Subject: Guided pneumatic cylinder, 20 mm stroke

Hello,

We supply motion units to machine builders, who fit them into small assembly and packing lines. They keep asking for a compact guided pneumatic cylinder that pushes, lifts, clamps or stops goods and keeps its tool from turning. We expect to sell 4,000 a year.

The stroke is 20 mm, driven by air both ways. At 6 bar it must move a load of 206 N outwards, using no more than 70% of its force. Supply pressure can reach 10 bar. It must carry 8.2 kg centred 50 mm ahead of the tool face, and sag no more than 0.3 mm there. Without outside shock absorbers, it must take arrivals at 800 mm/s with 0.35 kg and 260 mm/s with 8.2 kg.

With the tool face drawn in, it must fit into 105 mm length, 105 mm width and 50 mm height, and weigh no more than 1.4 kg. It works at -5 to +60 °C in dusty halls, on filtered air, and nobody will grease it. A machine's emergency stop vents the air.

These connections are fixed by our customers' machines:
- Base: two screws 35 mm apart, M5 from above or M6 from below, with 9 mm centring sleeves.
- Rear, as another way to mount it: four M5 on 64 x 35 mm.
- Tool face: four M6 on 40 x 20 mm, with 9 mm centring sleeves.
- Air: G1/8 to ISO 228, from the side or from the top.
- End positions: proximity switches for type 8 slots, lying flush.

Your machine shop assembles at the bench. Simple tools made for this product are fine, but no parts should need matching or fitting by hand. Our customers' fitters must be able to change the seals with hand tools.

Regards

**Design reasoning**

## What 206 N and an overhung 8.2 kg ask for

A moving load of 206 N at 70% needs 206 / 0.7 = 294 N at 6 bar, or just under 491 mm² of piston. At 10 bar the same piston gives 491 N.

The side load is 8.2 kg × 9.81 = 80.4 N, taken as 81 N, 50 mm ahead of the tool face. It is worst with the tool out.

For the arrivals I take a moving mass of 0.6 kg before any load:
- ½ × 0.95 kg × (0.8 m/s)² = 0.30 J
- ½ × 8.8 kg × (0.26 m/s)² = 0.30 J

Both ask for the same 0.3 J, so one cushion serves.

## Bore, guide and joint

| Choice | Option | At the brief's limits | Result |
|---|---|---|---|
| Bore | 20 | 188 N at 6 bar | too weak |
| | **25** | 295 N | taken |
| | 32 | 483 N, 1.6 times the air | force nobody asked for |
| Guide | rail on top of the cylinder | about 31 block + 13 rail and carriage + at least 6 plate = 50 high | no height left, and the rail lies open to dust |
| | two rods in plain bushes | even with bushes 58 apart, 326 N of bearing load × 0.15 = 49 N drag | takes over half of the 88 N left for friction and acceleration |
| | **two rods in ball bushings** | a few newtons of rolling drag | taken |
| Piston rod to yoke | rigid | three rods must line up exactly | needs matching by hand |
| | **floating** | takes up the error | taken |

The piston rod runs between the two guide rods, and a yoke joins all three and carries the tool.

## Guide rods that hold the tool up

Each rod runs in two 14 x 21 x 28 bushings, end to end, with centres 28 apart. With the yoke out, the load acts 129.5 ahead of the rear centre. The front pair carries 81 × 129.5 / 28 = 375 N and the rear pair 294 N. That is 187 N on the worst bushing, rated at 620 N.

Sag at the load has two main sources:
- Play of 0.04 in the bushings: 0.02 + 0.04 × 101.5 / 28 = 0.165 mm.
- Bending of the two 14 mm rods: about 0.038 mm.

Rods of 10 mm on the same spacing would bend (14/10)⁴ = 3.8 times as much. The sum would be 0.31 mm, over the 0.3.

On each rod, a separate 14 x 21 x 3 lip seal closes the bushings at either end, so they keep their grease. Seals built into the bushings would save 9 mm of length, but changing them takes a press; these are hooked out and pushed in by hand. The rods are 92 long. With the yoke out they still stand 3 past the rear seal, so its lip stays on the full diameter.

## Getting air past the guides

The piston axis lies 24 above the mounting face and the guide axes 19.5. This lets one straight 3.6 drilling at height 34 run from each side port over the bushing seat, with 2.2 of wall, into the cylinder. With the guides at 24 as well, it would break into their seats. It also crosses the foot of the top port, so no cross-drillings need closing. At 800 mm/s the air in it moves at 491 × 0.8 / 10.2 = 39 m/s.

The piston goes in from the front, so the front passage opens into an undercut with 30° ramps and its lips meet no sharp edge. No seal reaches the rear passage.

## Stopping 0.3 J

A polyurethane ring on each cap stands 1.3 clear of the metal. At 10 bar and 1 mm of squeeze it takes 0.3 + 0.49 = 0.79 J. With force rising evenly, the peak is 1.6 kN. I design the load path for 1,750 N; the ring's real stiffness needs a test.

The weakest section is the rod's 4.6 relief behind the piston, 16.6 mm². The nut at 3.5 N m adds about 2.9 kN. Even the full sum, 4.67 kN / 16.6 mm² = 281 MPa, stays under the bar's 400 MPa yield. The relief has R0.5 corners. Every outward arrival repeats the pull, so fatigue at this notch must still be worked out, and proved by a cycling test, before release.

Circlips hold the caps. The thinner land outside a groove is 1.9, which gives 1,750 / (π × 27.2 × 1.9) = 11 MPa in shear.

## A coupling that floats

A sleeve on the rod passes through a 15 hole in the yoke with 0.25 free all round. Its flange and a thin nut trap the 5.4 web with 0.15 of play. The nut tightens on the sleeve's own shoulder, so it cannot clamp the yoke.

## Pieces

| Piece | Material | Process | What that asks of the shape |
|---|---|---|---|
| Housing | aluminium 6063-T6 | extruded, sawn, machined, anodised | slots and rough bores run full length |
| Yoke | steel C45 | flat bar, milled, zinc plated | all features from two faces |
| Guide rod | hardened shaft steel, chromed | cut to length, tapped | plain cylinder, thread in the soft core |
| Piston rod | stainless steel 303 | turned, broached, ground | largest diameter is the running one |
| Piston | aluminium 6061-T6 | turned | grooves concentric in one chucking |
| Front and rear cap | aluminium 6061-T6 | turned, anodised | round throughout |
| Coupling sleeve | steel 11SMnPb30 | turned from hexagon bar, zinc plated | the flange keeps the bar's flats |
| Cushion ring | TPU | injection moulded | draft, notches open to the face |
| Wear band | acetal | injection moulded | split ring, parted at half width |

At 4,000 a year an extrusion die is a simple tool that saves milling two undercut sensor slots. The yoke is steel because only 3.7 remains under each guide screw's head. At 8 kN, the head presses on 44 mm² with about 180 MPa.

**Bought:** bushings, rod bush, lip seals, O-rings, magnet ring, circlips, washer, nuts, screws, plugs and, loose in the box, a check valve with a hand vent.

**Hoses and switches:** hoses go to the side ports, and the top ports are plugged; the plugs can change places. A magnet in the piston trips the switches. There is no wiring in the unit.

## Assembly and seal changes

1. Screw in the plugs, press in the bushings from the front and push a lip seal into each end of both guide bores.
2. Build the piston on its rod, holding the rod by the socket in its front end, and slide it in from the front.
3. Fit the front cap, the rear cap and their circlips.
4. Screw on the coupling sleeve.
5. Feed in the guide rods, set the yoke on them and start the screws. Push the slide in, so the rods stand 22.5 out behind, hold them there and tighten. The yoke's seats are 14.1 across, so the bushings set the pitch.
6. Tighten the coupling nut.

Before any seal change, the load is propped up or taken off, the supply is shut off and vented, and the check valve's hand vent is opened. For new air seals, the coupling nut comes off and the yoke pulls out with its guide rods. With the sleeve and the front circlip off, the rod draws the piston and front cap out forwards. Once its own circlip is off, the rear cap can be pushed out from the front. With the guide rods out, a seal hook also lifts the guides' lip seals from both ends of the housing, and new ones are pushed in by hand.

## Check against the brief

- **4,000 a year, no matching by hand:** met; the coupling and rod seats take up the errors.
- **Stroke 20:** met at the piston, between untouched cushions. The yoke can lag by the coupling's 0.15 of play when the drive reverses, and the cushions give a little under pressure, so an exact stop belongs in the machine.
- **206 N at 70%:** met, 0.7 × 294.5 = 206.2 N, with nothing to spare; friction and acceleration draw on the other 30%.
- **10 bar:** to be tested for leakage and strength.
- **8.2 kg at 50 mm:** met, 187 N on the worst bushing, rated at 620 N.
- **Tool kept from turning:** met by two rods 68 apart; 0.04 of play lets it turn 0.04 / 68 rad, about 0.03°, either way.
- **Sag 0.3 mm:** 0.2 mm worked out; to be tested.
- **Arrival speeds:** 0.3 J in both cases; cushions and the rod's fatigue life to be tested. Full load at 800 mm/s would be 2.8 J, so users must set throttles or add shock absorbers. After a stop has vented the cylinder, exhaust throttles can't hold back the first stroke, so the machine's supply needs a soft-start valve.
- **Stopping goods:** not shown; the sideways knock on the guides has to be worked out once the buyer gives the goods' mass and speed.
- **Size:** met, 102 x 95 x 44 within 105 x 105 x 50. Hose fittings, throttles and the check valve stand outside this.
- **Mass 1.4 kg:** met, about 1.2 kg.
- **-5 to +60 °C, dust, no greasing:** bushings sealed; to be tested.
- **Connections and switches:** met as drawn: base 35 apart for M5 or M6, rear M5 on 64 x 35, tool face M6 on 40 x 20, 9 mm centring recesses in base and tool face, G1/8 at side and top, two type 8 slots. A plate on the rear face needs clearance for the guide rods, which reach 22.5 past that face.
- **Seals changed with hand tools:** met, with keys, a socket, spanners, circlip pliers, a seal hook and a fitting sleeve. The bushings stay in.

Two weak spots remain. There is no brake, so with plain hose fittings a raised load drops when the stop vents the air, and can come down on someone's hand. Each unit therefore ships with a pilot-operated check valve for G1/8. Wherever the unit lifts, the valve must be screwed into the port whose air carries the load: the rear one with the tool up, the front one with the tool down. It takes its pilot air from the other port's hose, never from between that port and its throttle, where air drains slowly and would hold the valve open. The loaded port's own throttle goes between the check valve and its hose. When the stop vents the hoses, it shuts the load's air in. Its hand vent is for seal changes, opened only once the load is propped up. Shut-in air springs and slowly leaks, so nobody may reach under a raised load without a prop, and before release a test must show how far the load still moves. The gap behind the yoke closes to 2 and can pinch, so the machine's guard must cover it; the instructions in the box must say so.

design.py (build123d, millimetres) builds the pieces and their assembly, and ends with product, the parts list, where each made piece names the folder of its shop programs. Its other words: bodies: what moves as one, the first standing still; joins: how the copies of a body hold; joints: a tree, each at 0 in the pose drawn; flexible: thin and springy; stops: copies that meet at the end of a range; cables: drawn only; order: each copy with the way it comes from, and how far; show: about six seconds of the product at work; stands: false if it is held, hung or bolted down; mounted: what a wall, door or bench holds; carries: the load of its use; yearly: how many are made in a year; spec: the ratings, loads, sizes and flows of such a product; drives: what moves each axis; tools: tool points with their payload.

FILE: design.py
"""Guided pneumatic cylinder: bore 25, stroke 20, ball-bushing guide."""

import math

from build123d import *


# ---- The axis: x across the rods, y along the stroke from the housing's front face, z up from the mounting face
BORE, STROKE = 25, 20
AXIS_Z = 24  # piston axis
GUIDE_X, GUIDE_Z = 34, 19.5  # guide rod axes
OVERALL = 102  # from the tool face to the guide rods' rear ends, which always stand out behind the housing
GAP = 2  # between yoke and housing, with the yoke in

# ---- Threads: major diameter, pitch, tap drill
M5, M6, M8 = (5, 0.8, 4.2), (6, 1, 5), (8, 1.25, 6.8)
M12_FINE = (12, 1, 11)
G18 = (9.728, 0.907, 8.8)  # G1/8 to ISO 228, for push-in fittings and one-way throttles
DRILL_POINT = 118
EDGE = 0.3  # broken edges, and the mouths of holes

# ---- Housing
WIDTH, HEIGHT, LENGTH, CORNER_R = 95, 44, 65.5, 1
RELIEF_W, RELIEF_H = 25, 0.8  # keeps the middle of the mounting face off the machine
SLOT_X, SLOT_W, SLOT_NECK, SLOT_DEPTH = 5, 6.5, 5.4, 5  # T-slots for type 8 proximity switches
SLOT_WALL, SLOT_SLOPE, SLOT_R = 3.3, 0.6, 0.4
GUIDE_VOID = 19.5  # the guide bores behind the bushings, as extruded
SEAT_D, SEAT_ANGLE, SEAT_PLAY = 26, 30, 0.2  # O-rings and piston seals pass the seat and its groove untouched, and its cone leads them into the bore
MOUTH = 0.4  # lead-in of the cap and bushing seats
FRONT_CLIP, REAR_CLIP = 3.3, 1.9  # circlip grooves, from the end faces
SIDE_PORT_Y = (17.5, 56)  # front port: yoke in; rear port: yoke out
PORT_Z = 35.5
TOP_PORT_X, TOP_PORT_Y = 23, (15, 56)
PORT_THREAD = 7.5  # full thread of all four ports, for studs of up to 7.4
PORT_TAP = round(PORT_THREAD + 2 * G18[1], 1)  # with the tap's lead
SIDE_PORT_DRILL, TOP_PORT_DRILL = 10.7, 12.5  # the side ports have a flat floor
PASSAGE_D, PASSAGE_DEPTH = 3.6, 41  # from each side port, through the foot of the top port, into the bore
PASSAGE_Y, PASSAGE_Z = (16, SIDE_PORT_Y[1]), 34  # below the top ports' full thread, where no plug reaches
UNDERCUT_W = 4  # the front passage opens into a ramped undercut, so the piston's lips go in clear of its edge; no seal crosses the rear one
assert PASSAGE_Z + PASSAGE_D / 2 < HEIGHT - PORT_THREAD
MOUNT_X, MOUNT_Y, MOUNT_SINK_D, MOUNT_SINK = 17.5, 26, 9, 7  # for ISO 4762 M5 from above
MOUNT_HOLE, MOUNT_DEPTH = 5.5, 28  # clearance for M5
MOUNT_THREAD, MOUNT_TAP, MOUNT_DRILL = (*M6[:2], 5.2), 14, 18  # M6-7H from below: its core passes the M5
CENTRING_D, CENTRING_DEPTH = 9, 2.1  # H7, for 9 mm centring sleeves
REAR_HOLE_PITCH, REAR_TAP, REAR_DRILL = (64, 35), 8, 10.5  # four M5 for end mounting
DIMPLE_X, DIMPLE_D, DIMPLE_DEPTH = 18.5, 6.5, 0.8  # conical recesses beside the rear cap
CENTRE_ANGLE, CENTRE_DEPTH = 60, 3.6  # a small centre in the floor of each

# ---- Yoke
YOKE_W, YOKE_H, YOKE_T, YOKE_R, YOKE_EDGE = 93, 42, 12, 1.5, 0.5
TOOL_PITCH = (40, 20)  # four M6 with centring recesses
SCREW_HOLE, SCREW_SINK_D, SCREW_SINK = 6.6, 11, 6.3
ROD_SEAT_D, ROD_SEAT = 14.1, 2  # the rods stand in their bushings when they are screwed on, and find their pitch within this play
RECESS_D, RECESS_DEPTH = 26, 6.6  # takes the coupling nut and its socket
FLOAT_HOLE = 15  # the coupling may shift 0.25 each way

# ---- Guide
GUIDE_D = 14  # h6
GUIDE_L = OVERALL - YOKE_T + ROD_SEAT
GUIDE_TAP, GUIDE_DRILL = 15, 18
GUIDE_LEAD = (0.7, 1.2)  # across and along: leads the rod into the balls
BUSHING_D, BUSHING_L, BUSHING_PLAY = 21, 28, 0.04  # compact series of ISO 10285, pressed into a K7 bore
WIPER_L, WIPER_SUNK = 3, 0.5  # lip seals as wide as the bushings, just below both end faces, keep the grease in and dirt out; with the yoke out, the rod's lead-in is still behind the rear lip
BUSHING_SUNK = WIPER_SUNK + WIPER_L  # below the front face
BUSH_PRESS = 0.04  # drawn shells, wrapped bushes and guide wipers are so much over their bores
BUSHING_SEAT = BUSHING_SUNK + 2 * BUSHING_L

# ---- Caps
CAP_D, CAP_RIM = 25.9, 0.6  # the rim, between the seat's cone and the circlip
CAP_PILOT_D, BOSS_D = 24.9, 15.6  # the pilot centres the cap in the cylinder bore and carries its O-ring
FRONT_LAND, FRONT_BOSS, REAR_LAND, REAR_BOSS = 11, 1.7, 4.4, 2.8
CAP_RING = (22.5, 1.5)  # O-ring, bore and cord: 25.6 across on its cap, squeezed 20% in the bore
CAP_GROOVE_D, CAP_GROOVE_W, CAP_GROOVE_AT = 22.6, 2, 1.6  # from the circlip's face
HUB_D, HUB_NECK, HUB_L, COLLAR_D, COLLAR_LEAD = 15, 1.3, 2.2, 16.2, 0.5  # the cushion ring snaps over the collar
NUT_ROOM_D, NUT_ROOM = 12.5, 7  # in the rear cap
BUSH_D, BUSH_L = 12, 10  # wrapped bush to ISO 3547, in an H7 bore
WEB_D, WEB_T = 10.4, 0.8  # between bush and rod seal
ROD_SEAL_D, WIPER_HOLE = 14, 12
SEAL_GROOVE_W, SEAL_H = 3.15, 2.9  # rod seal and piston seals alike
ROD_SEAL_H = 4  # with its wiper lip
LIP_PRESS = 0.2  # sealing lips are drawn so far into what they press on
CUSHION_D, CUSHION_T, CUSHION_LIP, CUSHION_BORE, CUSHION_DRAFT = 22, 3.5, 1.2, 16.6, 0.1  # 95 Shore A: takes 0.3 J at 10 bar before metal meets
NOTCH_W, NOTCH_DEPTH, NOTCHES = 2, 0.8, 4  # let air onto the whole piston while it rests on the cushion

# ---- Circlip DIN 472, 26 x 1.2
CLIP_T, CLIP_GROOVE_D, CLIP_GROOVE_W = 1.2, 27.2, 1.3
CLIP_LUG, CLIP_B, CLIP_HOLE, CLIP_GAP = 4.7, 2.8, 2, 5.3

# ---- Piston
PISTON_D, PISTON_LAND, SEAL_ROOT_D = 24.3, 1.3, 19
BAND_D, BAND_ROOT_D, BAND_GROOVE_W, BAND_W, BAND_SPLIT = 24.7, 22, 4, 3.8, 1.2
MAGNET_D, MAGNET_ROOT_D, MAGNET_GROOVE_W, MAGNET_W = 21.8, 15.5, 2.5, 2.4
PISTON_L = 4 * PISTON_LAND + 2 * SEAL_GROOVE_W + BAND_GROOVE_W
SEAL_GROOVES = (PISTON_LAND, PISTON_L - PISTON_LAND - SEAL_GROOVE_W)
PISTON_HOLE = 6  # H7
WASHER_BORE, WASHER_D, WASHER_T, WASHER_SINK_D = 6.4, 12, 1.6, 12.5
SPIGOT_RING, SPIGOT_RING_D, SPIGOT_RING_DEPTH = (6, 1.5), 8.3, 2  # O-ring between rod and piston: squeezed 23%

# ---- Floating coupling
SLEEVE_AF, SLEEVE_HEX, SLEEVE_D, SLEEVE_EDGE = 18, 3, 14.5, 0.1
FLOAT_PLAY = 0.15  # along the stroke
SLEEVE_BODY = YOKE_T - RECESS_DEPTH + FLOAT_PLAY  # the nut seats on this shoulder at 8 N m, so the yoke is held but can shift
COUPLING_NUT_AF, COUPLING_NUT_T = 18, 6  # thin, to lie under the tool face: under four turns engage, at 55 MPa in shear
SLEEVE_L = SLEEVE_HEX + SLEEVE_BODY + COUPLING_NUT_T
SLEEVE_RELIEF = (10.6, 1.6)  # diameter and width
PILOT_D, PILOT_DEPTH = 10.2, 1  # takes the rod's shoulder
SLEEVE_STEP_D, SLEEVE_STEP = 13, 0.4  # a shallow recess round the rod

# ---- Places along the stroke
FRONT_CAP_Y = FRONT_CLIP + CLIP_T + FRONT_LAND  # the caps' inner faces
REAR_CAP_Y = LENGTH - REAR_CLIP - CLIP_T - REAR_LAND
PISTON_Y = FRONT_CAP_Y + CUSHION_T  # the piston's front face
YOKE_Y = -GAP - STROKE  # the yoke's rear face
SLEEVE_Y = YOKE_Y + SLEEVE_HEX  # the sleeve's rear face
assert math.isclose(REAR_CAP_Y - CUSHION_T - PISTON_Y - PISTON_L, STROKE)

# ---- Piston rod: cold-drawn bar, 400 MPa at yield
ROD_D, ROD_PLAY = 10, 0.04
ROD_NOSE, ROD_LEAD = 13, (0.3, 0.8)  # the M8 end, and the lead-in for the rod seal
ROD_BODY = PISTON_Y - SLEEVE_Y + PILOT_DEPTH
SPIGOT_D, SPIGOT_L, ROD_TAIL = 5.98, PISTON_L - WASHER_T, 8
ROD_L = ROD_NOSE + ROD_BODY + SPIGOT_L + ROD_TAIL
NOSE_RELIEF, TAIL_RELIEF = (6.2, 2.5), (4.6, 1.6)  # diameter and width
RELIEF_R = 0.5  # their roots are round, since each knock on the front cushion pulls on them
SOCKET_AF, SOCKET_DEPTH, SOCKET_DRILL = 4, 4, (4.1, 5.5)  # holds the rod while nut and sleeve are tightened to 3.5 N m

# ---- Screws and plugs
SCREW_L, SCREW_HEAD_D, SCREW_HEAD_H, SCREW_KEY = 16, 10, 6, 5
NUT_AF, NUT_T = 10, 5.2
PLUG_KEY = 5
PLUG_L, PLUG_SOCKET = 5, 3  # short: in any of the four ports it has full thread until it is 2.5 past flush

LOW = (Align.CENTER, Align.CENTER, Align.MIN)
SEAT_CONE = (SEAT_D - BORE) / 2 / math.tan(math.radians(SEAT_ANGLE))
CAP_CONE = (CAP_D - CAP_PILOT_D) / 2 / math.tan(math.radians(SEAT_ANGLE))
MOUTH_L = MOUTH / math.tan(math.radians(SEAT_ANGLE))
RIM_ROOM = CAP_RIM + SEAT_PLAY + (CAP_D - BORE) / 2 / math.tan(math.radians(SEAT_ANGLE))
FRONT_SEAT, REAR_SEAT = FRONT_CLIP + CLIP_T + RIM_ROOM, REAR_CLIP + CLIP_T + RIM_ROOM  # depths of the caps' seats


def half_section(*points):
    """A half section (radius, z), to be revolved about z."""
    with BuildSketch(Plane.XZ) as section:
        Polygon(*points, align=None)
    return section.sketch


def drilled(d, depth):
    """The room that a twist drill leaves below z = 0."""
    point = d / 2 / math.tan(math.radians(DRILL_POINT / 2))
    with BuildPart() as room:
        revolve(half_section((0, 0), (d / 2, 0), (d / 2, -depth), (0, -depth - point)), Axis.Z)
    return room.part


def sunk(d, depth, mouth=EDGE):
    """A flat-bottomed hole below z = 0, with a chamfered mouth."""
    with BuildPart() as room:
        revolve(half_section((0, 0), (d / 2 + mouth, 0), (d / 2, -mouth), (d / 2, -depth), (0, -depth)), Axis.Z)
    return room.part


def tapped(thread, depth, drill_depth):
    """A blind tapped hole below z = 0."""
    with BuildPart() as room:
        add(sunk(thread[0], depth))
        add(drilled(thread[2], drill_depth))
    return room.part


def cap_seat(depth, clip_at):
    """One end of the cylinder bore below z = 0: lead-in, circlip groove, seat and cone."""
    r, groove = SEAT_D / 2, CLIP_GROOVE_D / 2
    with BuildPart() as room:
        revolve(half_section((0, 0), (r + MOUTH, 0), (r, -MOUTH_L), (r, -clip_at), (groove, -clip_at), (groove, -clip_at - CLIP_GROOVE_W),
                             (r, -clip_at - CLIP_GROOVE_W), (r, SEAT_CONE - depth), (BORE / 2, -depth), (0, -depth)), Axis.Z)
    return room.part


def undercut():
    """A widening of the cylinder bore about z = 0, with a ramp at each end."""
    r, half = SEAT_D / 2, UNDERCUT_W / 2
    with BuildPart() as room:
        revolve(half_section((0, -half - SEAT_CONE), (BORE / 2, -half - SEAT_CONE), (r, -half), (r, half), (BORE / 2, half + SEAT_CONE), (0, half + SEAT_CONE)), Axis.Z)
    return room.part


def dimple():
    """A conical recess below z = 0, with a centre in its floor."""
    with BuildPart() as room:
        add(drilled(DIMPLE_D, DIMPLE_DEPTH))
        revolve(half_section((0, 0), (CENTRE_DEPTH * math.tan(math.radians(CENTRE_ANGLE / 2)), 0), (0, -CENTRE_DEPTH)), Axis.Z)
    return room.part


def slot_outline(x):
    """A sensor slot about x, as (x, z) from its +x lip down, across its floor and up to its -x lip."""
    floor = HEIGHT - SLOT_DEPTH
    side = [(SLOT_NECK / 2 + SLOT_R, HEIGHT), (SLOT_NECK / 2, HEIGHT - SLOT_R), (SLOT_NECK / 2, floor + SLOT_WALL + SLOT_SLOPE), (SLOT_W / 2, floor + SLOT_WALL), (SLOT_W / 2, floor)]
    return [(x + u, z) for u, z in side] + [(x - u, z) for u, z in reversed(side)]


RELIEF_OUTLINE = [(-RELIEF_W / 2, 0), (RELIEF_H - RELIEF_W / 2, RELIEF_H), (RELIEF_W / 2 - RELIEF_H, RELIEF_H), (RELIEF_W / 2, 0)]


def make_housing():
    front, rear = Plane.XZ, Plane((0, LENGTH, 0), x_dir=(-1, 0, 0), z_dir=(0, 1, 0))
    top, bottom = Plane.XY.offset(HEIGHT), Plane((0, 0, 0), x_dir=(-1, 0, 0), z_dir=(0, 0, -1))
    side = Plane.YZ.offset(WIDTH / 2)
    guides = [(-GUIDE_X, GUIDE_Z), (GUIDE_X, GUIDE_Z)]
    mounts = [(-MOUNT_X, MOUNT_Y), (MOUNT_X, MOUNT_Y)]
    with BuildPart() as housing:
        with BuildSketch(front):
            RectangleRounded(WIDTH, HEIGHT, CORNER_R, align=(Align.CENTER, Align.MIN))
        extrude(amount=-LENGTH)
        chamfer(housing.edges().group_by(Axis.Y)[0] + housing.edges().group_by(Axis.Y)[-1], EDGE)
        with BuildSketch(front) as voids:  # sensor slots, relief and the three bores
            for x in (-SLOT_X, SLOT_X):
                Polygon(*slot_outline(x), align=None)
            fillet(voids.vertices().group_by(Axis.Y)[0], SLOT_R)
            Polygon(*RELIEF_OUTLINE, align=None)
            with Locations(*guides):
                Circle(GUIDE_VOID / 2)
            with Locations((0, AXIS_Z)):
                Circle(BORE / 2)
        extrude(amount=-LENGTH, mode=Mode.SUBTRACT)
        with Locations(front):
            with Locations((0, AXIS_Z)):
                add(cap_seat(FRONT_SEAT, FRONT_CLIP), mode=Mode.SUBTRACT)
            with Locations((0, AXIS_Z, -PASSAGE_Y[0])):
                add(undercut(), mode=Mode.SUBTRACT)
            with Locations(*guides):
                add(sunk(BUSHING_D, BUSHING_SEAT, MOUTH), mode=Mode.SUBTRACT)
        with Locations(rear):
            with Locations((0, AXIS_Z)):
                add(cap_seat(REAR_SEAT, REAR_CLIP), mode=Mode.SUBTRACT)
            with Locations(*guides):
                add(sunk(BUSHING_D, WIPER_SUNK + WIPER_L, MOUTH), mode=Mode.SUBTRACT)  # for the rear wipers
            with Locations((0, HEIGHT / 2)):
                with GridLocations(*REAR_HOLE_PITCH, 2, 2):
                    add(tapped(M5, REAR_TAP, REAR_DRILL), mode=Mode.SUBTRACT)
                with GridLocations(2 * DIMPLE_X, 0, 2, 1):
                    add(dimple(), mode=Mode.SUBTRACT)
        with Locations(top):
            with Locations(*mounts):
                add(drilled(MOUNT_HOLE, MOUNT_DEPTH), mode=Mode.SUBTRACT)
                add(sunk(MOUNT_SINK_D, MOUNT_SINK), mode=Mode.SUBTRACT)
            with Locations(*[(TOP_PORT_X, y) for y in TOP_PORT_Y]):
                add(tapped(G18, PORT_TAP, TOP_PORT_DRILL), mode=Mode.SUBTRACT)
        with Locations(bottom):
            with Locations(*mounts):
                add(tapped(MOUNT_THREAD, MOUNT_TAP, MOUNT_DRILL), mode=Mode.SUBTRACT)
                add(sunk(CENTRING_D, CENTRING_DEPTH), mode=Mode.SUBTRACT)
        with Locations(side):
            with Locations(*[(y, PORT_Z) for y in SIDE_PORT_Y]):
                Hole(G18[2] / 2, SIDE_PORT_DRILL)
                add(sunk(G18[0], PORT_TAP), mode=Mode.SUBTRACT)
            with Locations(*[(y, PASSAGE_Z) for y in PASSAGE_Y]):
                add(drilled(PASSAGE_D, PASSAGE_DEPTH), mode=Mode.SUBTRACT)
    return housing.part


YOKE_AXIS = (0, AXIS_Z - HEIGHT / 2)  # on the yoke, from its middle
YOKE_GUIDES = [(x, GUIDE_Z - HEIGHT / 2) for x in (-GUIDE_X, GUIDE_X)]


def make_yoke():
    """Lies on its rear face; the tool face is up."""
    face, back = Plane.XY.offset(YOKE_T), Plane((0, 0, 0), x_dir=(-1, 0, 0), z_dir=(0, 0, -1))
    with BuildPart() as yoke:
        with BuildSketch():
            RectangleRounded(YOKE_W, YOKE_H, YOKE_R)
        extrude(amount=YOKE_T)
        chamfer(yoke.edges().group_by(Axis.Z)[0] + yoke.edges().group_by(Axis.Z)[-1], YOKE_EDGE)
        with Locations(face):
            with Locations(YOKE_AXIS):
                Hole(FLOAT_HOLE / 2)
                add(sunk(RECESS_D, RECESS_DEPTH), mode=Mode.SUBTRACT)
            with Locations(*YOKE_GUIDES):
                Hole(SCREW_HOLE / 2)
                add(sunk(SCREW_SINK_D, SCREW_SINK), mode=Mode.SUBTRACT)
            with GridLocations(*TOOL_PITCH, 2, 2):
                Hole(M6[0] / 2)
                add(sunk(CENTRING_D, CENTRING_DEPTH), mode=Mode.SUBTRACT)
        with Locations(back):
            with Locations(YOKE_AXIS):
                add(sunk(FLOAT_HOLE, 2 * EDGE), mode=Mode.SUBTRACT)
            with Locations(*YOKE_GUIDES):
                add(sunk(ROD_SEAT_D, ROD_SEAT), mode=Mode.SUBTRACT)
            with GridLocations(*TOOL_PITCH, 2, 2):
                add(sunk(M6[0], 2 * EDGE), mode=Mode.SUBTRACT)
    return yoke.part


def make_guide_rod():
    """The tapped end is at z = 0, the rod hangs below it."""
    r = GUIDE_D / 2
    with BuildPart() as rod:
        revolve(half_section((0, 0), (r - EDGE, 0), (r, -EDGE), (r, GUIDE_LEAD[1] - GUIDE_L), (r - GUIDE_LEAD[0], -GUIDE_L), (0, -GUIDE_L)), Axis.Z)
        add(tapped(M6, GUIDE_TAP, GUIDE_DRILL), mode=Mode.SUBTRACT)
    return rod.part


def groove(root_d, z, width):
    """The half section of an outside groove from z to z + width."""
    return half_section((root_d / 2, z), (BORE, z), (BORE, z + width), (root_d / 2, z + width))


def round_groove(root_d, z, width):
    """The same with round corners at its root."""
    with BuildSketch(Plane.XZ) as section:
        with Locations((root_d / 2, z)):
            RectangleRounded(BORE, width, RELIEF_R, align=(Align.MIN, Align.MIN))
    return section.sketch


def thread_lead(thread):
    """The chamfer at the start of an outside thread, to below its root."""
    return 0.8 * thread[1]


def make_piston_rod():
    """The M8 end is at z = 0, the rod hangs below it."""
    r, shoulder = (ROD_D - ROD_PLAY) / 2, -ROD_NOSE - ROD_BODY
    tail = shoulder - SPIGOT_L
    with BuildPart() as rod:
        revolve(half_section((0, 0), (M8[0] / 2 - thread_lead(M8), 0), (M8[0] / 2, -thread_lead(M8)), (M8[0] / 2, -ROD_NOSE),
                             (r - ROD_LEAD[0], -ROD_NOSE), (r, -ROD_NOSE - ROD_LEAD[1]), (r, shoulder + EDGE), (r - EDGE, shoulder),
                             (SPIGOT_D / 2, shoulder), (SPIGOT_D / 2, tail), (M6[0] / 2, tail), (M6[0] / 2, thread_lead(M6) - ROD_L),
                             (M6[0] / 2 - thread_lead(M6), -ROD_L), (0, -ROD_L)), Axis.Z)
        revolve(round_groove(NOSE_RELIEF[0], -ROD_NOSE, NOSE_RELIEF[1]), Axis.Z, mode=Mode.SUBTRACT)
        revolve(round_groove(TAIL_RELIEF[0], tail - TAIL_RELIEF[1], TAIL_RELIEF[1]), Axis.Z, mode=Mode.SUBTRACT)
        add(drilled(*SOCKET_DRILL), mode=Mode.SUBTRACT)
        add(sunk(SOCKET_DRILL[0], 2 * EDGE), mode=Mode.SUBTRACT)
        with BuildSketch():
            RegularPolygon(SOCKET_AF / 2, 6, major_radius=False)
        extrude(amount=-SOCKET_DEPTH, mode=Mode.SUBTRACT)
    return rod.part


def make_piston():
    """Stands on its front face."""
    with BuildPart() as piston:
        Cylinder(PISTON_D / 2, PISTON_L, align=LOW)
        Hole(PISTON_HOLE / 2)
        chamfer(piston.edges().filter_by(GeomType.CIRCLE), EDGE)
        for z in SEAL_GROOVES:
            revolve(groove(SEAL_ROOT_D, z, SEAL_GROOVE_W), Axis.Z, mode=Mode.SUBTRACT)
        revolve(groove(BAND_ROOT_D, (PISTON_L - BAND_GROOVE_W) / 2, BAND_GROOVE_W), Axis.Z, mode=Mode.SUBTRACT)
        revolve(groove(MAGNET_ROOT_D, (PISTON_L - MAGNET_GROOVE_W) / 2, MAGNET_GROOVE_W), Axis.Z, mode=Mode.SUBTRACT)
        with Locations((0, 0, PISTON_L)):
            add(sunk(WASHER_SINK_D, WASHER_T), mode=Mode.SUBTRACT)
        with Locations((0, 0, SPIGOT_L)):
            add(sunk(SPIGOT_RING_D, SPIGOT_RING_DEPTH), mode=Mode.SUBTRACT)
    return piston.part


def cap_blank(land, boss):
    """What both caps share. The inner face is z = 0; the cushion's hub lies below it, the pilot, the rim and the boss above."""
    r, pilot, rim = CAP_D / 2, CAP_PILOT_D / 2, land - CAP_RIM
    with BuildPart() as cap:
        revolve(half_section((0, -HUB_L), (COLLAR_D / 2 - COLLAR_LEAD, -HUB_L), (COLLAR_D / 2, COLLAR_LEAD - HUB_L), (COLLAR_D / 2, 0),
                             (pilot - EDGE, 0), (pilot, EDGE), (pilot, rim - CAP_CONE), (r, rim),
                             (r, land - EDGE), (r - EDGE, land), (BOSS_D / 2, land), (BOSS_D / 2, land + boss - EDGE), (BOSS_D / 2 - EDGE, land + boss), (0, land + boss)), Axis.Z)
        revolve(groove(HUB_D, -HUB_NECK, HUB_NECK), Axis.Z, mode=Mode.SUBTRACT)
        revolve(groove(CAP_GROOVE_D, land - CAP_GROOVE_AT - CAP_GROOVE_W, CAP_GROOVE_W), Axis.Z, mode=Mode.SUBTRACT)
    return cap.part


HUB_END = Plane((0, 0, -HUB_L), z_dir=(0, 0, -1))
ROD_SEAL_AT = BUSH_L - HUB_L + WEB_T  # in the front cap


def make_front_cap():
    with BuildPart() as cap:
        add(cap_blank(FRONT_LAND, FRONT_BOSS))
        Hole(WEB_D / 2)
        with Locations(HUB_END):
            add(sunk(BUSH_D, BUSH_L), mode=Mode.SUBTRACT)
        with Locations((0, 0, ROD_SEAL_AT)):
            Cylinder(ROD_SEAL_D / 2, SEAL_GROOVE_W, align=LOW, mode=Mode.SUBTRACT)
        with Locations((0, 0, FRONT_LAND + FRONT_BOSS)):
            add(sunk(WIPER_HOLE, FRONT_BOSS), mode=Mode.SUBTRACT)
    return cap.part


def make_rear_cap():
    with BuildPart() as cap:
        add(cap_blank(REAR_LAND, REAR_BOSS))
        with Locations(HUB_END):
            add(sunk(NUT_ROOM_D, NUT_ROOM), mode=Mode.SUBTRACT)
    return cap.part


def make_cushion_ring():
    """Lies on the cap's face; the piston meets its top."""
    with BuildPart() as ring:
        revolve(half_section((HUB_D / 2 + EDGE, 0), (CUSHION_D / 2, 0), (CUSHION_D / 2 - CUSHION_DRAFT, CUSHION_T), (CUSHION_BORE / 2 + CUSHION_DRAFT, CUSHION_T),
                             (CUSHION_BORE / 2, CUSHION_LIP), (HUB_D / 2, CUSHION_LIP), (HUB_D / 2, EDGE)), Axis.Z)
        with Locations((0, 0, CUSHION_T - NOTCH_DEPTH)):
            with PolarLocations(CUSHION_D / 2, NOTCHES, 45):
                Box(CUSHION_D / 2, NOTCH_W, NOTCH_DEPTH, align=LOW, mode=Mode.SUBTRACT)
    return ring.part


def make_wear_band():
    with BuildPart() as band:
        with BuildSketch():
            Circle(BAND_D / 2)
            Circle(BAND_ROOT_D / 2, mode=Mode.SUBTRACT)
        extrude(amount=BAND_W / 2, both=True)
        chamfer(band.edges().filter_by(GeomType.CIRCLE).group_by(SortBy.RADIUS)[-1], EDGE)
        Box(BAND_SPLIT, BAND_D, BAND_W, align=(Align.CENTER, Align.MAX, Align.CENTER), mode=Mode.SUBTRACT)
    return band.part


def hexagon(af, height, both_ends=True):
    """A hexagon on z = 0 whose corners are turned off at 30 degrees."""
    r, run = af / math.sqrt(3), (af / math.sqrt(3) - af / 2) * math.tan(math.radians(30))
    with BuildPart() as part:
        with BuildSketch():
            RegularPolygon(af / 2, 6, major_radius=False)
        extrude(amount=height)
        upper = [(r, height - run), (af / 2, height)] if both_ends else [(r, height)]
        revolve(half_section((0, 0), (af / 2, 0), (r, run), *upper, (0, height)), Axis.Z, mode=Mode.INTERSECT)
    return part.part


def make_coupling_sleeve():
    """Stands on its hexagon flange; the M12 x 1 end is up."""
    shoulder, r = SLEEVE_HEX + SLEEVE_BODY, M12_FINE[0] / 2
    with BuildPart() as sleeve:
        add(hexagon(SLEEVE_AF, SLEEVE_HEX, both_ends=False))
        revolve(half_section((0, SLEEVE_HEX), (SLEEVE_D / 2, SLEEVE_HEX), (SLEEVE_D / 2, shoulder - SLEEVE_EDGE), (SLEEVE_D / 2 - SLEEVE_EDGE, shoulder), (r, shoulder),
                             (r, SLEEVE_L - thread_lead(M12_FINE)), (r - thread_lead(M12_FINE), SLEEVE_L), (0, SLEEVE_L)), Axis.Z)
        revolve(groove(SLEEVE_RELIEF[0], shoulder, SLEEVE_RELIEF[1]), Axis.Z, mode=Mode.SUBTRACT)
        with Locations((0, 0, SLEEVE_L)):
            add(sunk(M8[0], SLEEVE_L), mode=Mode.SUBTRACT)
        with Locations(Plane((0, 0, 0), z_dir=(0, 0, -1))):
            add(sunk(SLEEVE_STEP_D, SLEEVE_STEP, SLEEVE_EDGE), mode=Mode.SUBTRACT)
            with Locations((0, 0, -SLEEVE_STEP)):
                add(sunk(PILOT_D, PILOT_DEPTH - SLEEVE_STEP), mode=Mode.SUBTRACT)
    return sleeve.part


# ---- Bought parts

def make_ball_bushing():
    """Drawn steel shell, rolled in over the cage at both ends, without seals."""
    with BuildPart() as bushing:
        Cylinder((BUSHING_D + BUSH_PRESS) / 2, BUSHING_L, align=LOW)
        fillet(bushing.edges().filter_by(GeomType.CIRCLE), 0.5)
        Hole((GUIDE_D + BUSHING_PLAY) / 2)
        with Locations((0, 0, BUSHING_L), (0, 0, 0.6)):
            Hole(BUSHING_D / 2 - 1.8, 0.6)
    return bushing.part


def make_guide_wiper():
    """A nitrile lip seal outside the ball bushings, its lip outward at z = 0."""
    r, outer = GUIDE_D / 2, (BUSHING_D + BUSH_PRESS) / 2
    with BuildPart() as wiper:
        revolve(half_section((r - LIP_PRESS, 0.4), (r + 0.3, 0.2), (r + 0.9, 1), (r + 1.3, 1), (r + 1.3, 0), (outer, 0), (outer, WIPER_L),
                             (r + 0.8, WIPER_L), (r + 0.4, 1.3)), Axis.Z)
    return wiper.part


def make_piston_seal():
    """Heel on z = 0, lips toward the pressure at +z."""
    inner, outer = SEAL_ROOT_D / 2, BORE / 2
    middle = (inner + outer) / 2
    with BuildPart() as seal:
        revolve(half_section((inner, 0), (outer - 0.4, 0), (outer - 0.4, 1), (outer + LIP_PRESS, SEAL_H - 0.7), (outer + LIP_PRESS, SEAL_H - 0.3), (outer - 0.2, SEAL_H), (outer - 0.7, SEAL_H),
                             (middle + 0.2, 1.4), (middle - 0.2, 1.4), (inner + 0.8, SEAL_H), (inner - LIP_PRESS, SEAL_H), (inner, 1)), Axis.Z)
    return seal.part


def make_rod_seal():
    """Pressure lips toward z = 0; the heel lies on the groove's outer wall, and the wiper lip reaches out past it."""
    inner, outer, lips = (ROD_D - ROD_PLAY) / 2, ROD_SEAL_D / 2, SEAL_GROOVE_W - SEAL_H
    middle, wiper = (inner + outer) / 2, lips + ROD_SEAL_H
    with BuildPart() as seal:
        revolve(half_section((inner - LIP_PRESS, lips + 0.3), (inner + 0.2, lips), (middle - 0.4, lips), (middle, 1.6), (middle + 0.4, lips), (outer + LIP_PRESS, lips), (outer, 1.8), (outer, SEAL_GROOVE_W),
                             (WIPER_HOLE / 2 - 0.1, SEAL_GROOVE_W), (inner + 0.3, wiper), (inner - LIP_PRESS, wiper), (inner - LIP_PRESS, wiper - 0.3),
                             (inner + 0.3, 2.6), (inner + 0.3, 1.8), (inner - LIP_PRESS, lips + 0.7)), Axis.Z)
    return seal.part


def make_rod_bush():
    inner, outer = ROD_D / 2, (BUSH_D + BUSH_PRESS) / 2
    with BuildPart() as bush:
        revolve(half_section((inner + 0.2, 0), (outer - 0.2, 0), (outer, 0.6), (outer, BUSH_L - 0.6), (outer - 0.2, BUSH_L),
                             (inner + 0.2, BUSH_L), (inner, BUSH_L - 0.2), (inner, 0.2)), Axis.Z)
        Box(0.2, BUSH_D, BUSH_L, align=(Align.CENTER, Align.MAX, Align.MIN), mode=Mode.SUBTRACT)  # the joint
    return bush.part


def make_magnet_ring():
    """Split, so that it wraps into its groove."""
    with BuildPart() as magnet:
        with BuildSketch():
            Circle(MAGNET_D / 2)
            Circle(MAGNET_ROOT_D / 2, mode=Mode.SUBTRACT)
            Rectangle(0.4, MAGNET_D, align=(Align.CENTER, Align.MAX), mode=Mode.SUBTRACT)
        extrude(amount=MAGNET_W / 2, both=True)
    return magnet.part


def make_circlip():
    """Sprung into its groove, the gap at -y."""
    outer = CLIP_GROOVE_D / 2
    reach, across = outer - CLIP_LUG + CLIP_HOLE, CLIP_GAP / 2 + CLIP_HOLE
    turn = math.asin(across / reach)
    with BuildPart() as ring:
        with BuildSketch() as flat:
            Circle(outer + CLIP_B)
            with Locations((0, -0.2 * CLIP_B)):
                Circle(outer - 0.8 * CLIP_B, mode=Mode.SUBTRACT)  # off centre: the ring thins toward its lugs
            with Locations(Location((0, 0, 0), (0, 0, math.degrees(turn)))):
                with Locations((-CLIP_GAP / 4, -outer)):
                    Rectangle(2 * CLIP_HOLE + CLIP_GAP / 2, 2 * CLIP_LUG)
            mirror(about=Plane.YZ)
            Circle(outer, mode=Mode.INTERSECT)
            Rectangle(CLIP_GAP, 2 * outer, align=(Align.CENTER, Align.MAX), mode=Mode.SUBTRACT)
            fillet(flat.vertices(), 0.2 * CLIP_B)
            with Locations(*[(side * across, -reach * math.cos(turn)) for side in (-1, 1)]):
                Circle(CLIP_HOLE / 2, mode=Mode.SUBTRACT)  # for the pliers
        extrude(amount=CLIP_T)
    return ring.part


def o_ring(bore, cord):
    with BuildPart() as ring:
        Torus((bore + cord) / 2, cord / 2)
    return ring.part


def make_cap_o_ring():
    return o_ring(*CAP_RING)


def make_piston_o_ring():
    return o_ring(*SPIGOT_RING)


def make_piston_washer():
    with BuildPart() as washer:
        Cylinder(WASHER_D / 2, WASHER_T, align=LOW)
        Hole(WASHER_BORE / 2)
    return washer.part


def hexagon_nut(d, af, height):
    with BuildPart() as nut:
        add(hexagon(af, height))
        Hole(d / 2)
        chamfer(nut.edges().filter_by(GeomType.CIRCLE).group_by(SortBy.RADIUS)[0], EDGE)
    return nut.part


def make_piston_nut():
    return hexagon_nut(M6[0], NUT_AF, NUT_T)


def make_coupling_nut():
    return hexagon_nut(M12_FINE[0], COUPLING_NUT_AF, COUPLING_NUT_T)


def make_guide_rod_screw():
    with BuildPart() as screw:
        Cylinder(SCREW_HEAD_D / 2, SCREW_HEAD_H, align=LOW)
        Cylinder(M6[0] / 2, SCREW_L, align=(Align.CENTER, Align.CENTER, Align.MAX))
        chamfer(screw.edges().group_by(Axis.Z)[0] + screw.edges().group_by(Axis.Z)[-1], 0.6)
        with BuildSketch(Plane.XY.offset(SCREW_HEAD_H)):
            RegularPolygon(SCREW_KEY / 2, 6, major_radius=False)
        extrude(amount=-3.3, mode=Mode.SUBTRACT)
    return screw.part


def make_port_plug():
    """The outer end lies on z = 0."""
    with BuildPart() as plug:
        Cylinder(G18[0] / 2, PLUG_L, align=(Align.CENTER, Align.CENTER, Align.MAX))
        chamfer(plug.edges().group_by(Axis.Z)[0] + plug.edges().group_by(Axis.Z)[-1], 0.6 * G18[1])
        with BuildSketch():
            RegularPolygon(PLUG_KEY / 2, 6, major_radius=False)
        extrude(amount=-PLUG_SOCKET, mode=Mode.SUBTRACT)
        add(sunk(PLUG_KEY, 2 * EDGE, 1.5 * EDGE), mode=Mode.SUBTRACT)  # lead-in for the key
    return plug.part


def forward(y, x=0, z=AXIS_Z, turn=0):
    """A place at y with the piece's z toward the yoke."""
    return Location((x, y, z), (90, 0, turn))


def rearward(y, x=0, z=AXIS_Z, turn=0):
    """A place at y with the piece's z toward the rear."""
    return Location((x, y, z), (-90, 0, turn))


if __name__ == "__main__":
    sides = (-GUIDE_X, GUIDE_X)
    bushing, wiper, guide_rod, screw = make_ball_bushing(), make_guide_wiper(), make_guide_rod(), make_guide_rod_screw()
    plug, circlip, cap_ring, cushion = make_port_plug(), make_circlip(), make_cap_o_ring(), make_cushion_ring()
    piston_seal = make_piston_seal()
    cap_ring_at = CAP_GROOVE_AT + CAP_GROOVE_W / 2
    bushing_ends = [*[forward(BUSHING_SEAT, x, GUIDE_Z) for x in sides], *[rearward(BUSHING_SUNK, x, GUIDE_Z) for x in sides]]
    wiper_ends = [*[forward(LENGTH - WIPER_SUNK, x, GUIDE_Z) for x in sides], *[rearward(WIPER_SUNK, x, GUIDE_Z) for x in sides]]
    assembly = Compound(children=[
        Location((0, 0, 0)) * make_housing(),  # Housing-1
        *[Location((TOP_PORT_X, y, HEIGHT)) * plug for y in TOP_PORT_Y],  # Port plug
        *[place * bushing for place in bushing_ends],  # Ball bushing
        *[place * wiper for place in wiper_ends],  # Guide wiper
        forward(FRONT_CAP_Y) * make_front_cap(),  # Front cap-1
        forward(FRONT_CAP_Y + HUB_L, turn=90) * make_rod_bush(),  # Rod bush-1
        forward(FRONT_CAP_Y - ROD_SEAL_AT) * make_rod_seal(),  # Rod seal-1
        forward(FRONT_CAP_Y - FRONT_LAND + cap_ring_at) * cap_ring,  # Cap O-ring-1
        rearward(FRONT_CAP_Y) * cushion,  # Cushion ring-1
        forward(FRONT_CLIP + CLIP_T) * circlip,  # Circlip-1
        rearward(REAR_CAP_Y) * make_rear_cap(),  # Rear cap-1
        rearward(REAR_CAP_Y + REAR_LAND - cap_ring_at) * cap_ring,  # Cap O-ring-2
        forward(REAR_CAP_Y) * cushion,  # Cushion ring-2
        forward(LENGTH - REAR_CLIP) * circlip,  # Circlip-2
        forward(PISTON_Y - ROD_BODY - ROD_NOSE) * make_piston_rod(),  # Piston rod-1
        rearward(PISTON_Y) * make_piston(),  # Piston-1
        rearward(PISTON_Y + SPIGOT_L - SPIGOT_RING_DEPTH / 2) * make_piston_o_ring(),  # Piston O-ring-1
        rearward(PISTON_Y + SPIGOT_L) * make_piston_washer(),  # Piston washer-1
        rearward(PISTON_Y + PISTON_L) * make_piston_nut(),  # Piston nut-1
        forward(PISTON_Y + PISTON_L / 2) * make_magnet_ring(),  # Magnet ring-1
        forward(PISTON_Y + PISTON_L / 2, turn=90) * make_wear_band(),  # Wear band-1
        forward(PISTON_Y + SEAL_GROOVES[0] + SEAL_GROOVE_W) * piston_seal,  # Piston seal-1
        rearward(PISTON_Y + SEAL_GROOVES[1]) * piston_seal,  # Piston seal-2
        forward(SLEEVE_Y, turn=30) * make_coupling_sleeve(),  # Coupling sleeve-1
        forward(SLEEVE_Y - SLEEVE_HEX - SLEEVE_BODY, turn=30) * make_coupling_nut(),  # Coupling nut-1
        forward(YOKE_Y, z=HEIGHT / 2) * make_yoke(),  # Yoke-1
        *[forward(YOKE_Y - ROD_SEAT, x, GUIDE_Z) * guide_rod for x in sides],  # Guide rod
        *[forward(YOKE_Y - YOKE_T + SCREW_SINK, x, GUIDE_Z) * screw for x in sides],  # Guide rod screw
    ])


def thread_entry(thread, male, start, end):
    return {"male": male, "d": thread[0], "pitch": thread[1], "from": [0, 0, start], "to": [0, 0, end]}


FRONT, REAR, UP = [0, -1, 0], [0, 1, 0], [0, 0, 1]
TOOL_POINT = [0, YOKE_Y - YOKE_T, HEIGHT / 2]
SIDE_LOAD, OVERHANG = 81, 50  # newtons, and how far ahead of the yoke they act
PAYLOAD, SLIDE_KG, TOP_SPEED, IMPACT = 8.2, 0.6, 800, 0.305  # kg, kg, mm/s, and the joules that a cushion takes


def arrival_speed(load):
    """The most, in mm/s, at which the slide may meet a cushion with this load in kg."""
    return min(TOP_SPEED, 10 * math.floor(100 * math.sqrt(2 * IMPACT / (SLIDE_KG + load))))


product = {
    "name": "Guided pneumatic cylinder, bore 25, stroke 20, ball-bushing guide",
    "yearly": 4000,  # of this bore, stroke and guide
    "pieces": {
        "Housing": {"folder": "housing", "material": "aluminium 6063-T6", "finish": "anodised aluminium"},
        "Yoke": {"folder": "yoke", "material": "steel C45", "finish": "zinc steel"},
        "Guide rod": {"folder": "guide_rod", "material": "hardened shaft steel", "finish": "chrome"},
        "Piston rod": {"folder": "piston_rod", "material": "stainless steel 303", "finish": "stainless steel",
                       "threads": [thread_entry(M8, True, 0, NOSE_RELIEF[1] - ROD_NOSE), thread_entry(M6, True, -ROD_L, ROD_TAIL - TAIL_RELIEF[1] - ROD_L)]},
        "Piston": {"folder": "piston", "material": "aluminium 6061-T6", "finish": "aluminium"},
        "Front cap": {"folder": "front_cap", "material": "aluminium 6061-T6", "finish": "anodised aluminium"},
        "Rear cap": {"folder": "rear_cap", "material": "aluminium 6061-T6", "finish": "anodised aluminium"},
        "Coupling sleeve": {"folder": "coupling_sleeve", "material": "free-cutting steel 11SMnPb30", "finish": "zinc steel",
                            "threads": [thread_entry(M8, False, PILOT_DEPTH, SLEEVE_L), thread_entry(M12_FINE, True, SLEEVE_L, SLEEVE_L - COUPLING_NUT_T + SLEEVE_RELIEF[1])]},
        "Cushion ring": {"folder": "cushion_ring", "material": "TPU", "finish": "#d9c58a plastic"},
        "Wear band": {"folder": "wear_band", "material": "acetal (POM)", "finish": "white plastic", "flexible": True},
        "Ball bushing": {"bought": "linear ball bush 14 x 21 x 28, compact, drawn shell, without seals, greased, 620 N", "material": "bearing steel", "finish": "ground steel", "grams": 21},
        "Guide wiper": {"bought": "lip seal 14 x 21 x 3 for linear ball bushes, nitrile", "material": "rubber NBR", "finish": "black rubber", "grams": 0.6},
        "Rod bush": {"bought": "wrapped composite bush 10 x 12 x 10", "material": "mild steel strip with sintered bronze and PTFE lining", "finish": "tin-plated steel", "grams": 2.59},
        "Rod seal": {"bought": "pneumatic rod lip seal with wiper 10 x 14 x 4, polyurethane, 12 bar", "material": "TPU", "finish": "black rubber", "grams": 0.25},
        "Piston seal": {"bought": "pneumatic piston lip seal 19 x 25 x 2.9, polyurethane u-cup, 12 bar", "material": "TPU", "finish": "blue", "grams": 0.55},
        "Magnet ring": {"bought": "piston magnet ring 15.5 x 21.8 x 2.4, split, rubber-bonded neodymium, magnetised along", "material": "rubber NBR with neodymium", "finish": "dark grey plastic", "grams": 2.2},
        "Circlip": {"bought": "bore circlip DIN 472 26 x 1.2, groove 27.2 x 1.3", "material": "spring steel", "finish": "blackened spring steel", "grams": 1.593, "flexible": True},
        "Cap O-ring": {"bought": "ORING 22.5x1.5", "material": "rubber NBR"},
        "Piston O-ring": {"bought": "ORING 6x1.5", "material": "rubber NBR"},
        "Piston washer": {"bought": "ISO7089 M6"},
        "Piston nut": {"bought": "ISO4032 M6"},
        "Coupling nut": {"bought": "ISO4035 M12x1", "finish": "zinc steel"},
        "Guide rod screw": {"bought": "ISO4762 M6x16", "finish": "zinc steel"},
        "Port plug": {"bought": "short taper screw plug R1/8 x 5, steel, hexagon socket 5", "material": "mild steel S235", "finish": "zinc steel", "grams": 2.1,
                      "threads": [{**thread_entry(G18, True, 0, -PLUG_L), "taper": "1:16"}]},
    },
    "bodies": {
        "housing": ["Housing-1"],
        "slide": ["Yoke-1", "Guide rod-1", "Guide rod-2", "Guide rod screw-1", "Guide rod screw-2", "Coupling sleeve-1", "Coupling nut-1",
                  "Piston rod-1", "Piston-1", "Piston O-ring-1", "Piston washer-1", "Piston nut-1", "Magnet ring-1", "Wear band-1", "Piston seal-1", "Piston seal-2"],
    },
    "joins": [
        *[[f"Ball bushing-{n}", "Housing-1", "press"] for n in (1, 2, 3, 4)],
        *[[f"Guide wiper-{n}", "Housing-1", "press"] for n in (1, 2, 3, 4)],
        ["Rod bush-1", "Front cap-1", "press"],
        ["Rod seal-1", "Front cap-1", "snap"],
        ["Cushion ring-1", "Front cap-1", "snap"],
        ["Cushion ring-2", "Rear cap-1", "snap"],
        ["Wear band-1", "Piston-1", "snap"],
        ["Circlip-1", "Housing-1", "snap"],
        ["Circlip-2", "Housing-1", "snap"],
        # The threads carry the load; the glue is a removable thread locker, and on the plugs a sealant
        ["Piston nut-1", "Piston rod-1", "glue"],
        ["Coupling sleeve-1", "Piston rod-1", "glue"],
        ["Coupling nut-1", "Coupling sleeve-1", "glue"],
        *[[f"Guide rod screw-{n}", f"Guide rod-{n}", "glue"] for n in (1, 2)],
        *[[f"Port plug-{n}", "Housing-1", "glue"] for n in (1, 2)],
    ],
    "joints": [{"name": "stroke", "type": "slide", "on": "housing", "moves": "slide", "at": [0, 0, AXIS_Z], "axis": FRONT, "range": [-STROKE, 0]}],
    "stops": [{"joint": "stroke", "at": 0, "between": ["Piston-1", "Cushion ring-1"]},
              {"joint": "stroke", "at": -STROKE, "between": ["Piston-1", "Cushion ring-2"]}],
    # Supply: filtered air, 6 bar rated and 10 bar at most, 0.13 l of free air a cycle, from an outside 5/2 valve, which the stop button vents.
    # Where the unit lifts, the check valve from the box goes between port and hose and shuts the load's air in.
    # The hoses end at the side ports. The unit has no electrics of its own: its magnet trips 24 V switches that the user lays in the slots.
    "cables": [],
    "drives": [{"joint": "stroke", "by": ["Housing-1", "Piston-1"], "rated": 295, "peak": 491, "speed": TOP_SPEED, "brake": False}],
    # Top speed and full payload don't hold together. The exhaust throttles in the ports are set so that the slide arrives with 0.3 J at most:
    # 800 mm/s with up to 0.35 kg, 480 with 2 kg, 260 with 8.2 kg. Anything faster needs the machine's own shock absorbers.
    "tools": [{"on": "Yoke-1", "at": TOOL_POINT, "payload_kg": PAYLOAD, "impact_joules": IMPACT,
               "speed_by_kg": [[load, arrival_speed(load)] for load in (0.35, 1, 2, 4, PAYLOAD)]}],
    "order": [
        {"put": ["Housing-1"]},
        {"put": ["Port plug-1", "Port plug-2"], "from": UP, "travel": 15},
        *[{"put": [f"Ball bushing-{n}"], "from": FRONT, "travel": 65} for n in (1, 2, 3, 4)],  # the rear pair first
        {"put": ["Guide wiper-1", "Guide wiper-2"], "from": REAR, "travel": 15},  # all lips outward
        {"put": ["Guide wiper-3", "Guide wiper-4"], "from": FRONT, "travel": 15},
        {"group": "piston", "steps": [
            {"put": ["Piston rod-1"]},
            {"put": ["Piston-1"], "from": REAR, "travel": 30},
            {"put": ["Piston O-ring-1"], "from": REAR, "travel": 15},
            {"put": ["Piston washer-1"], "from": REAR, "travel": 15},
            {"put": ["Piston nut-1"], "from": REAR, "travel": 15},
            {"put": ["Magnet ring-1"], "from": REAR, "travel": 20},
            {"put": ["Wear band-1"], "from": REAR, "travel": 20},
            {"put": ["Piston seal-1"], "from": FRONT, "travel": 60},
            {"put": ["Piston seal-2"], "from": REAR, "travel": 15}]},
        {"put": ["@piston"], "from": FRONT, "travel": 50},  # greased, through a fitting sleeve that centres its lips on the seat's cone
        {"group": "front cap", "steps": [
            {"put": ["Front cap-1"]},
            {"put": ["Rod bush-1"], "from": REAR, "travel": 15},
            {"put": ["Rod seal-1"], "from": FRONT, "travel": 10},
            {"put": ["Cap O-ring-1"], "from": REAR, "travel": 10},
            {"put": ["Cushion ring-1"], "from": REAR, "travel": 10}]},
        {"put": ["@front cap"], "from": FRONT, "travel": 60},
        {"put": ["Circlip-1"], "from": FRONT, "travel": 45},
        {"group": "rear cap", "steps": [
            {"put": ["Rear cap-1"]},
            {"put": ["Cap O-ring-2"], "from": FRONT, "travel": 10},
            {"put": ["Cushion ring-2"], "from": FRONT, "travel": 10}]},
        {"put": ["@rear cap"], "from": REAR, "travel": 20},
        {"put": ["Circlip-2"], "from": REAR, "travel": 10},
        {"put": ["Coupling sleeve-1"], "from": FRONT, "travel": 20},
        {"put": ["Guide rod-1", "Guide rod-2"], "from": FRONT, "travel": 80},  # each by itself, so the bushings set their pitch
        {"put": ["Yoke-1"], "from": FRONT, "travel": 20},
        # Tightened with the slide pushed in, where soft collets hold the rods by their ends behind the housing
        {"put": ["Guide rod screw-1", "Guide rod screw-2"], "from": FRONT, "travel": 30},
        {"put": ["Coupling nut-1"], "from": FRONT, "travel": 15},
    ],
    "show": [{"move": {"stroke": -STROKE}, "seconds": 1.5}, {"move": {"stroke": 0}, "seconds": 1.5},
             {"move": {"stroke": -STROKE}, "seconds": 0.75}, {"move": {"stroke": 0}, "seconds": 0.75},
             {"move": {"stroke": -STROKE}, "seconds": 0.75}, {"move": {"stroke": 0}, "seconds": 0.75}],
    "carries": [{"on": ["Yoke-1"], "newtons": SIDE_LOAD}],
    # It works only bolted down, by the user's screws. The gap behind the yoke closes to 2 and pinches: the machine's guard must cover it.
    "stands": False,
    "mounted": ["Housing-1"],
    "spec": {
        "size": [WIDTH, OVERALL, HEIGHT],
        "grams": 1210,
        "mates": [["Housing-1", "G1/8"]],
        "work": [{"drive": "stroke", "by": "fluid", "out": "stroke", "travel": STROKE, "newtons": 206, "rated": 295}],  # a moving load takes 70% of the force
        "loads": [{"in": "Housing-1", "bar": 10},
                  {"joint": "stroke", "newtons": 491},  # the piston's force at 10 bar
                  {"joint": "stroke", "newtons": 1750},  # the knock of 0.3 J on a cushion at 10 bar
                  {"on": "Yoke-1", "newtons": 491, "way": REAR, "at": TOOL_POINT},
                  {"on": "Yoke-1", "newtons": SIDE_LOAD, "way": [0, 0, -1], "at": [0, TOOL_POINT[1] - OVERHANG, TOOL_POINT[2]]}],
        "flows": [
            {"of": "air", "bar": 10, "in": [WIDTH / 2 - 2, SIDE_PORT_Y[1], PORT_Z], "out": [0, PISTON_Y + PISTON_L + STROKE / 2, AXIS_Z], "bore": 2.5},
            {"of": "air", "bar": 10, "in": [WIDTH / 2 - 2, SIDE_PORT_Y[0], PORT_Z], "out": [0, PISTON_Y + STROKE / 2, AXIS_Z + 9], "open": {"stroke": -STROKE}, "bore": 2.5},
        ],
    },
}
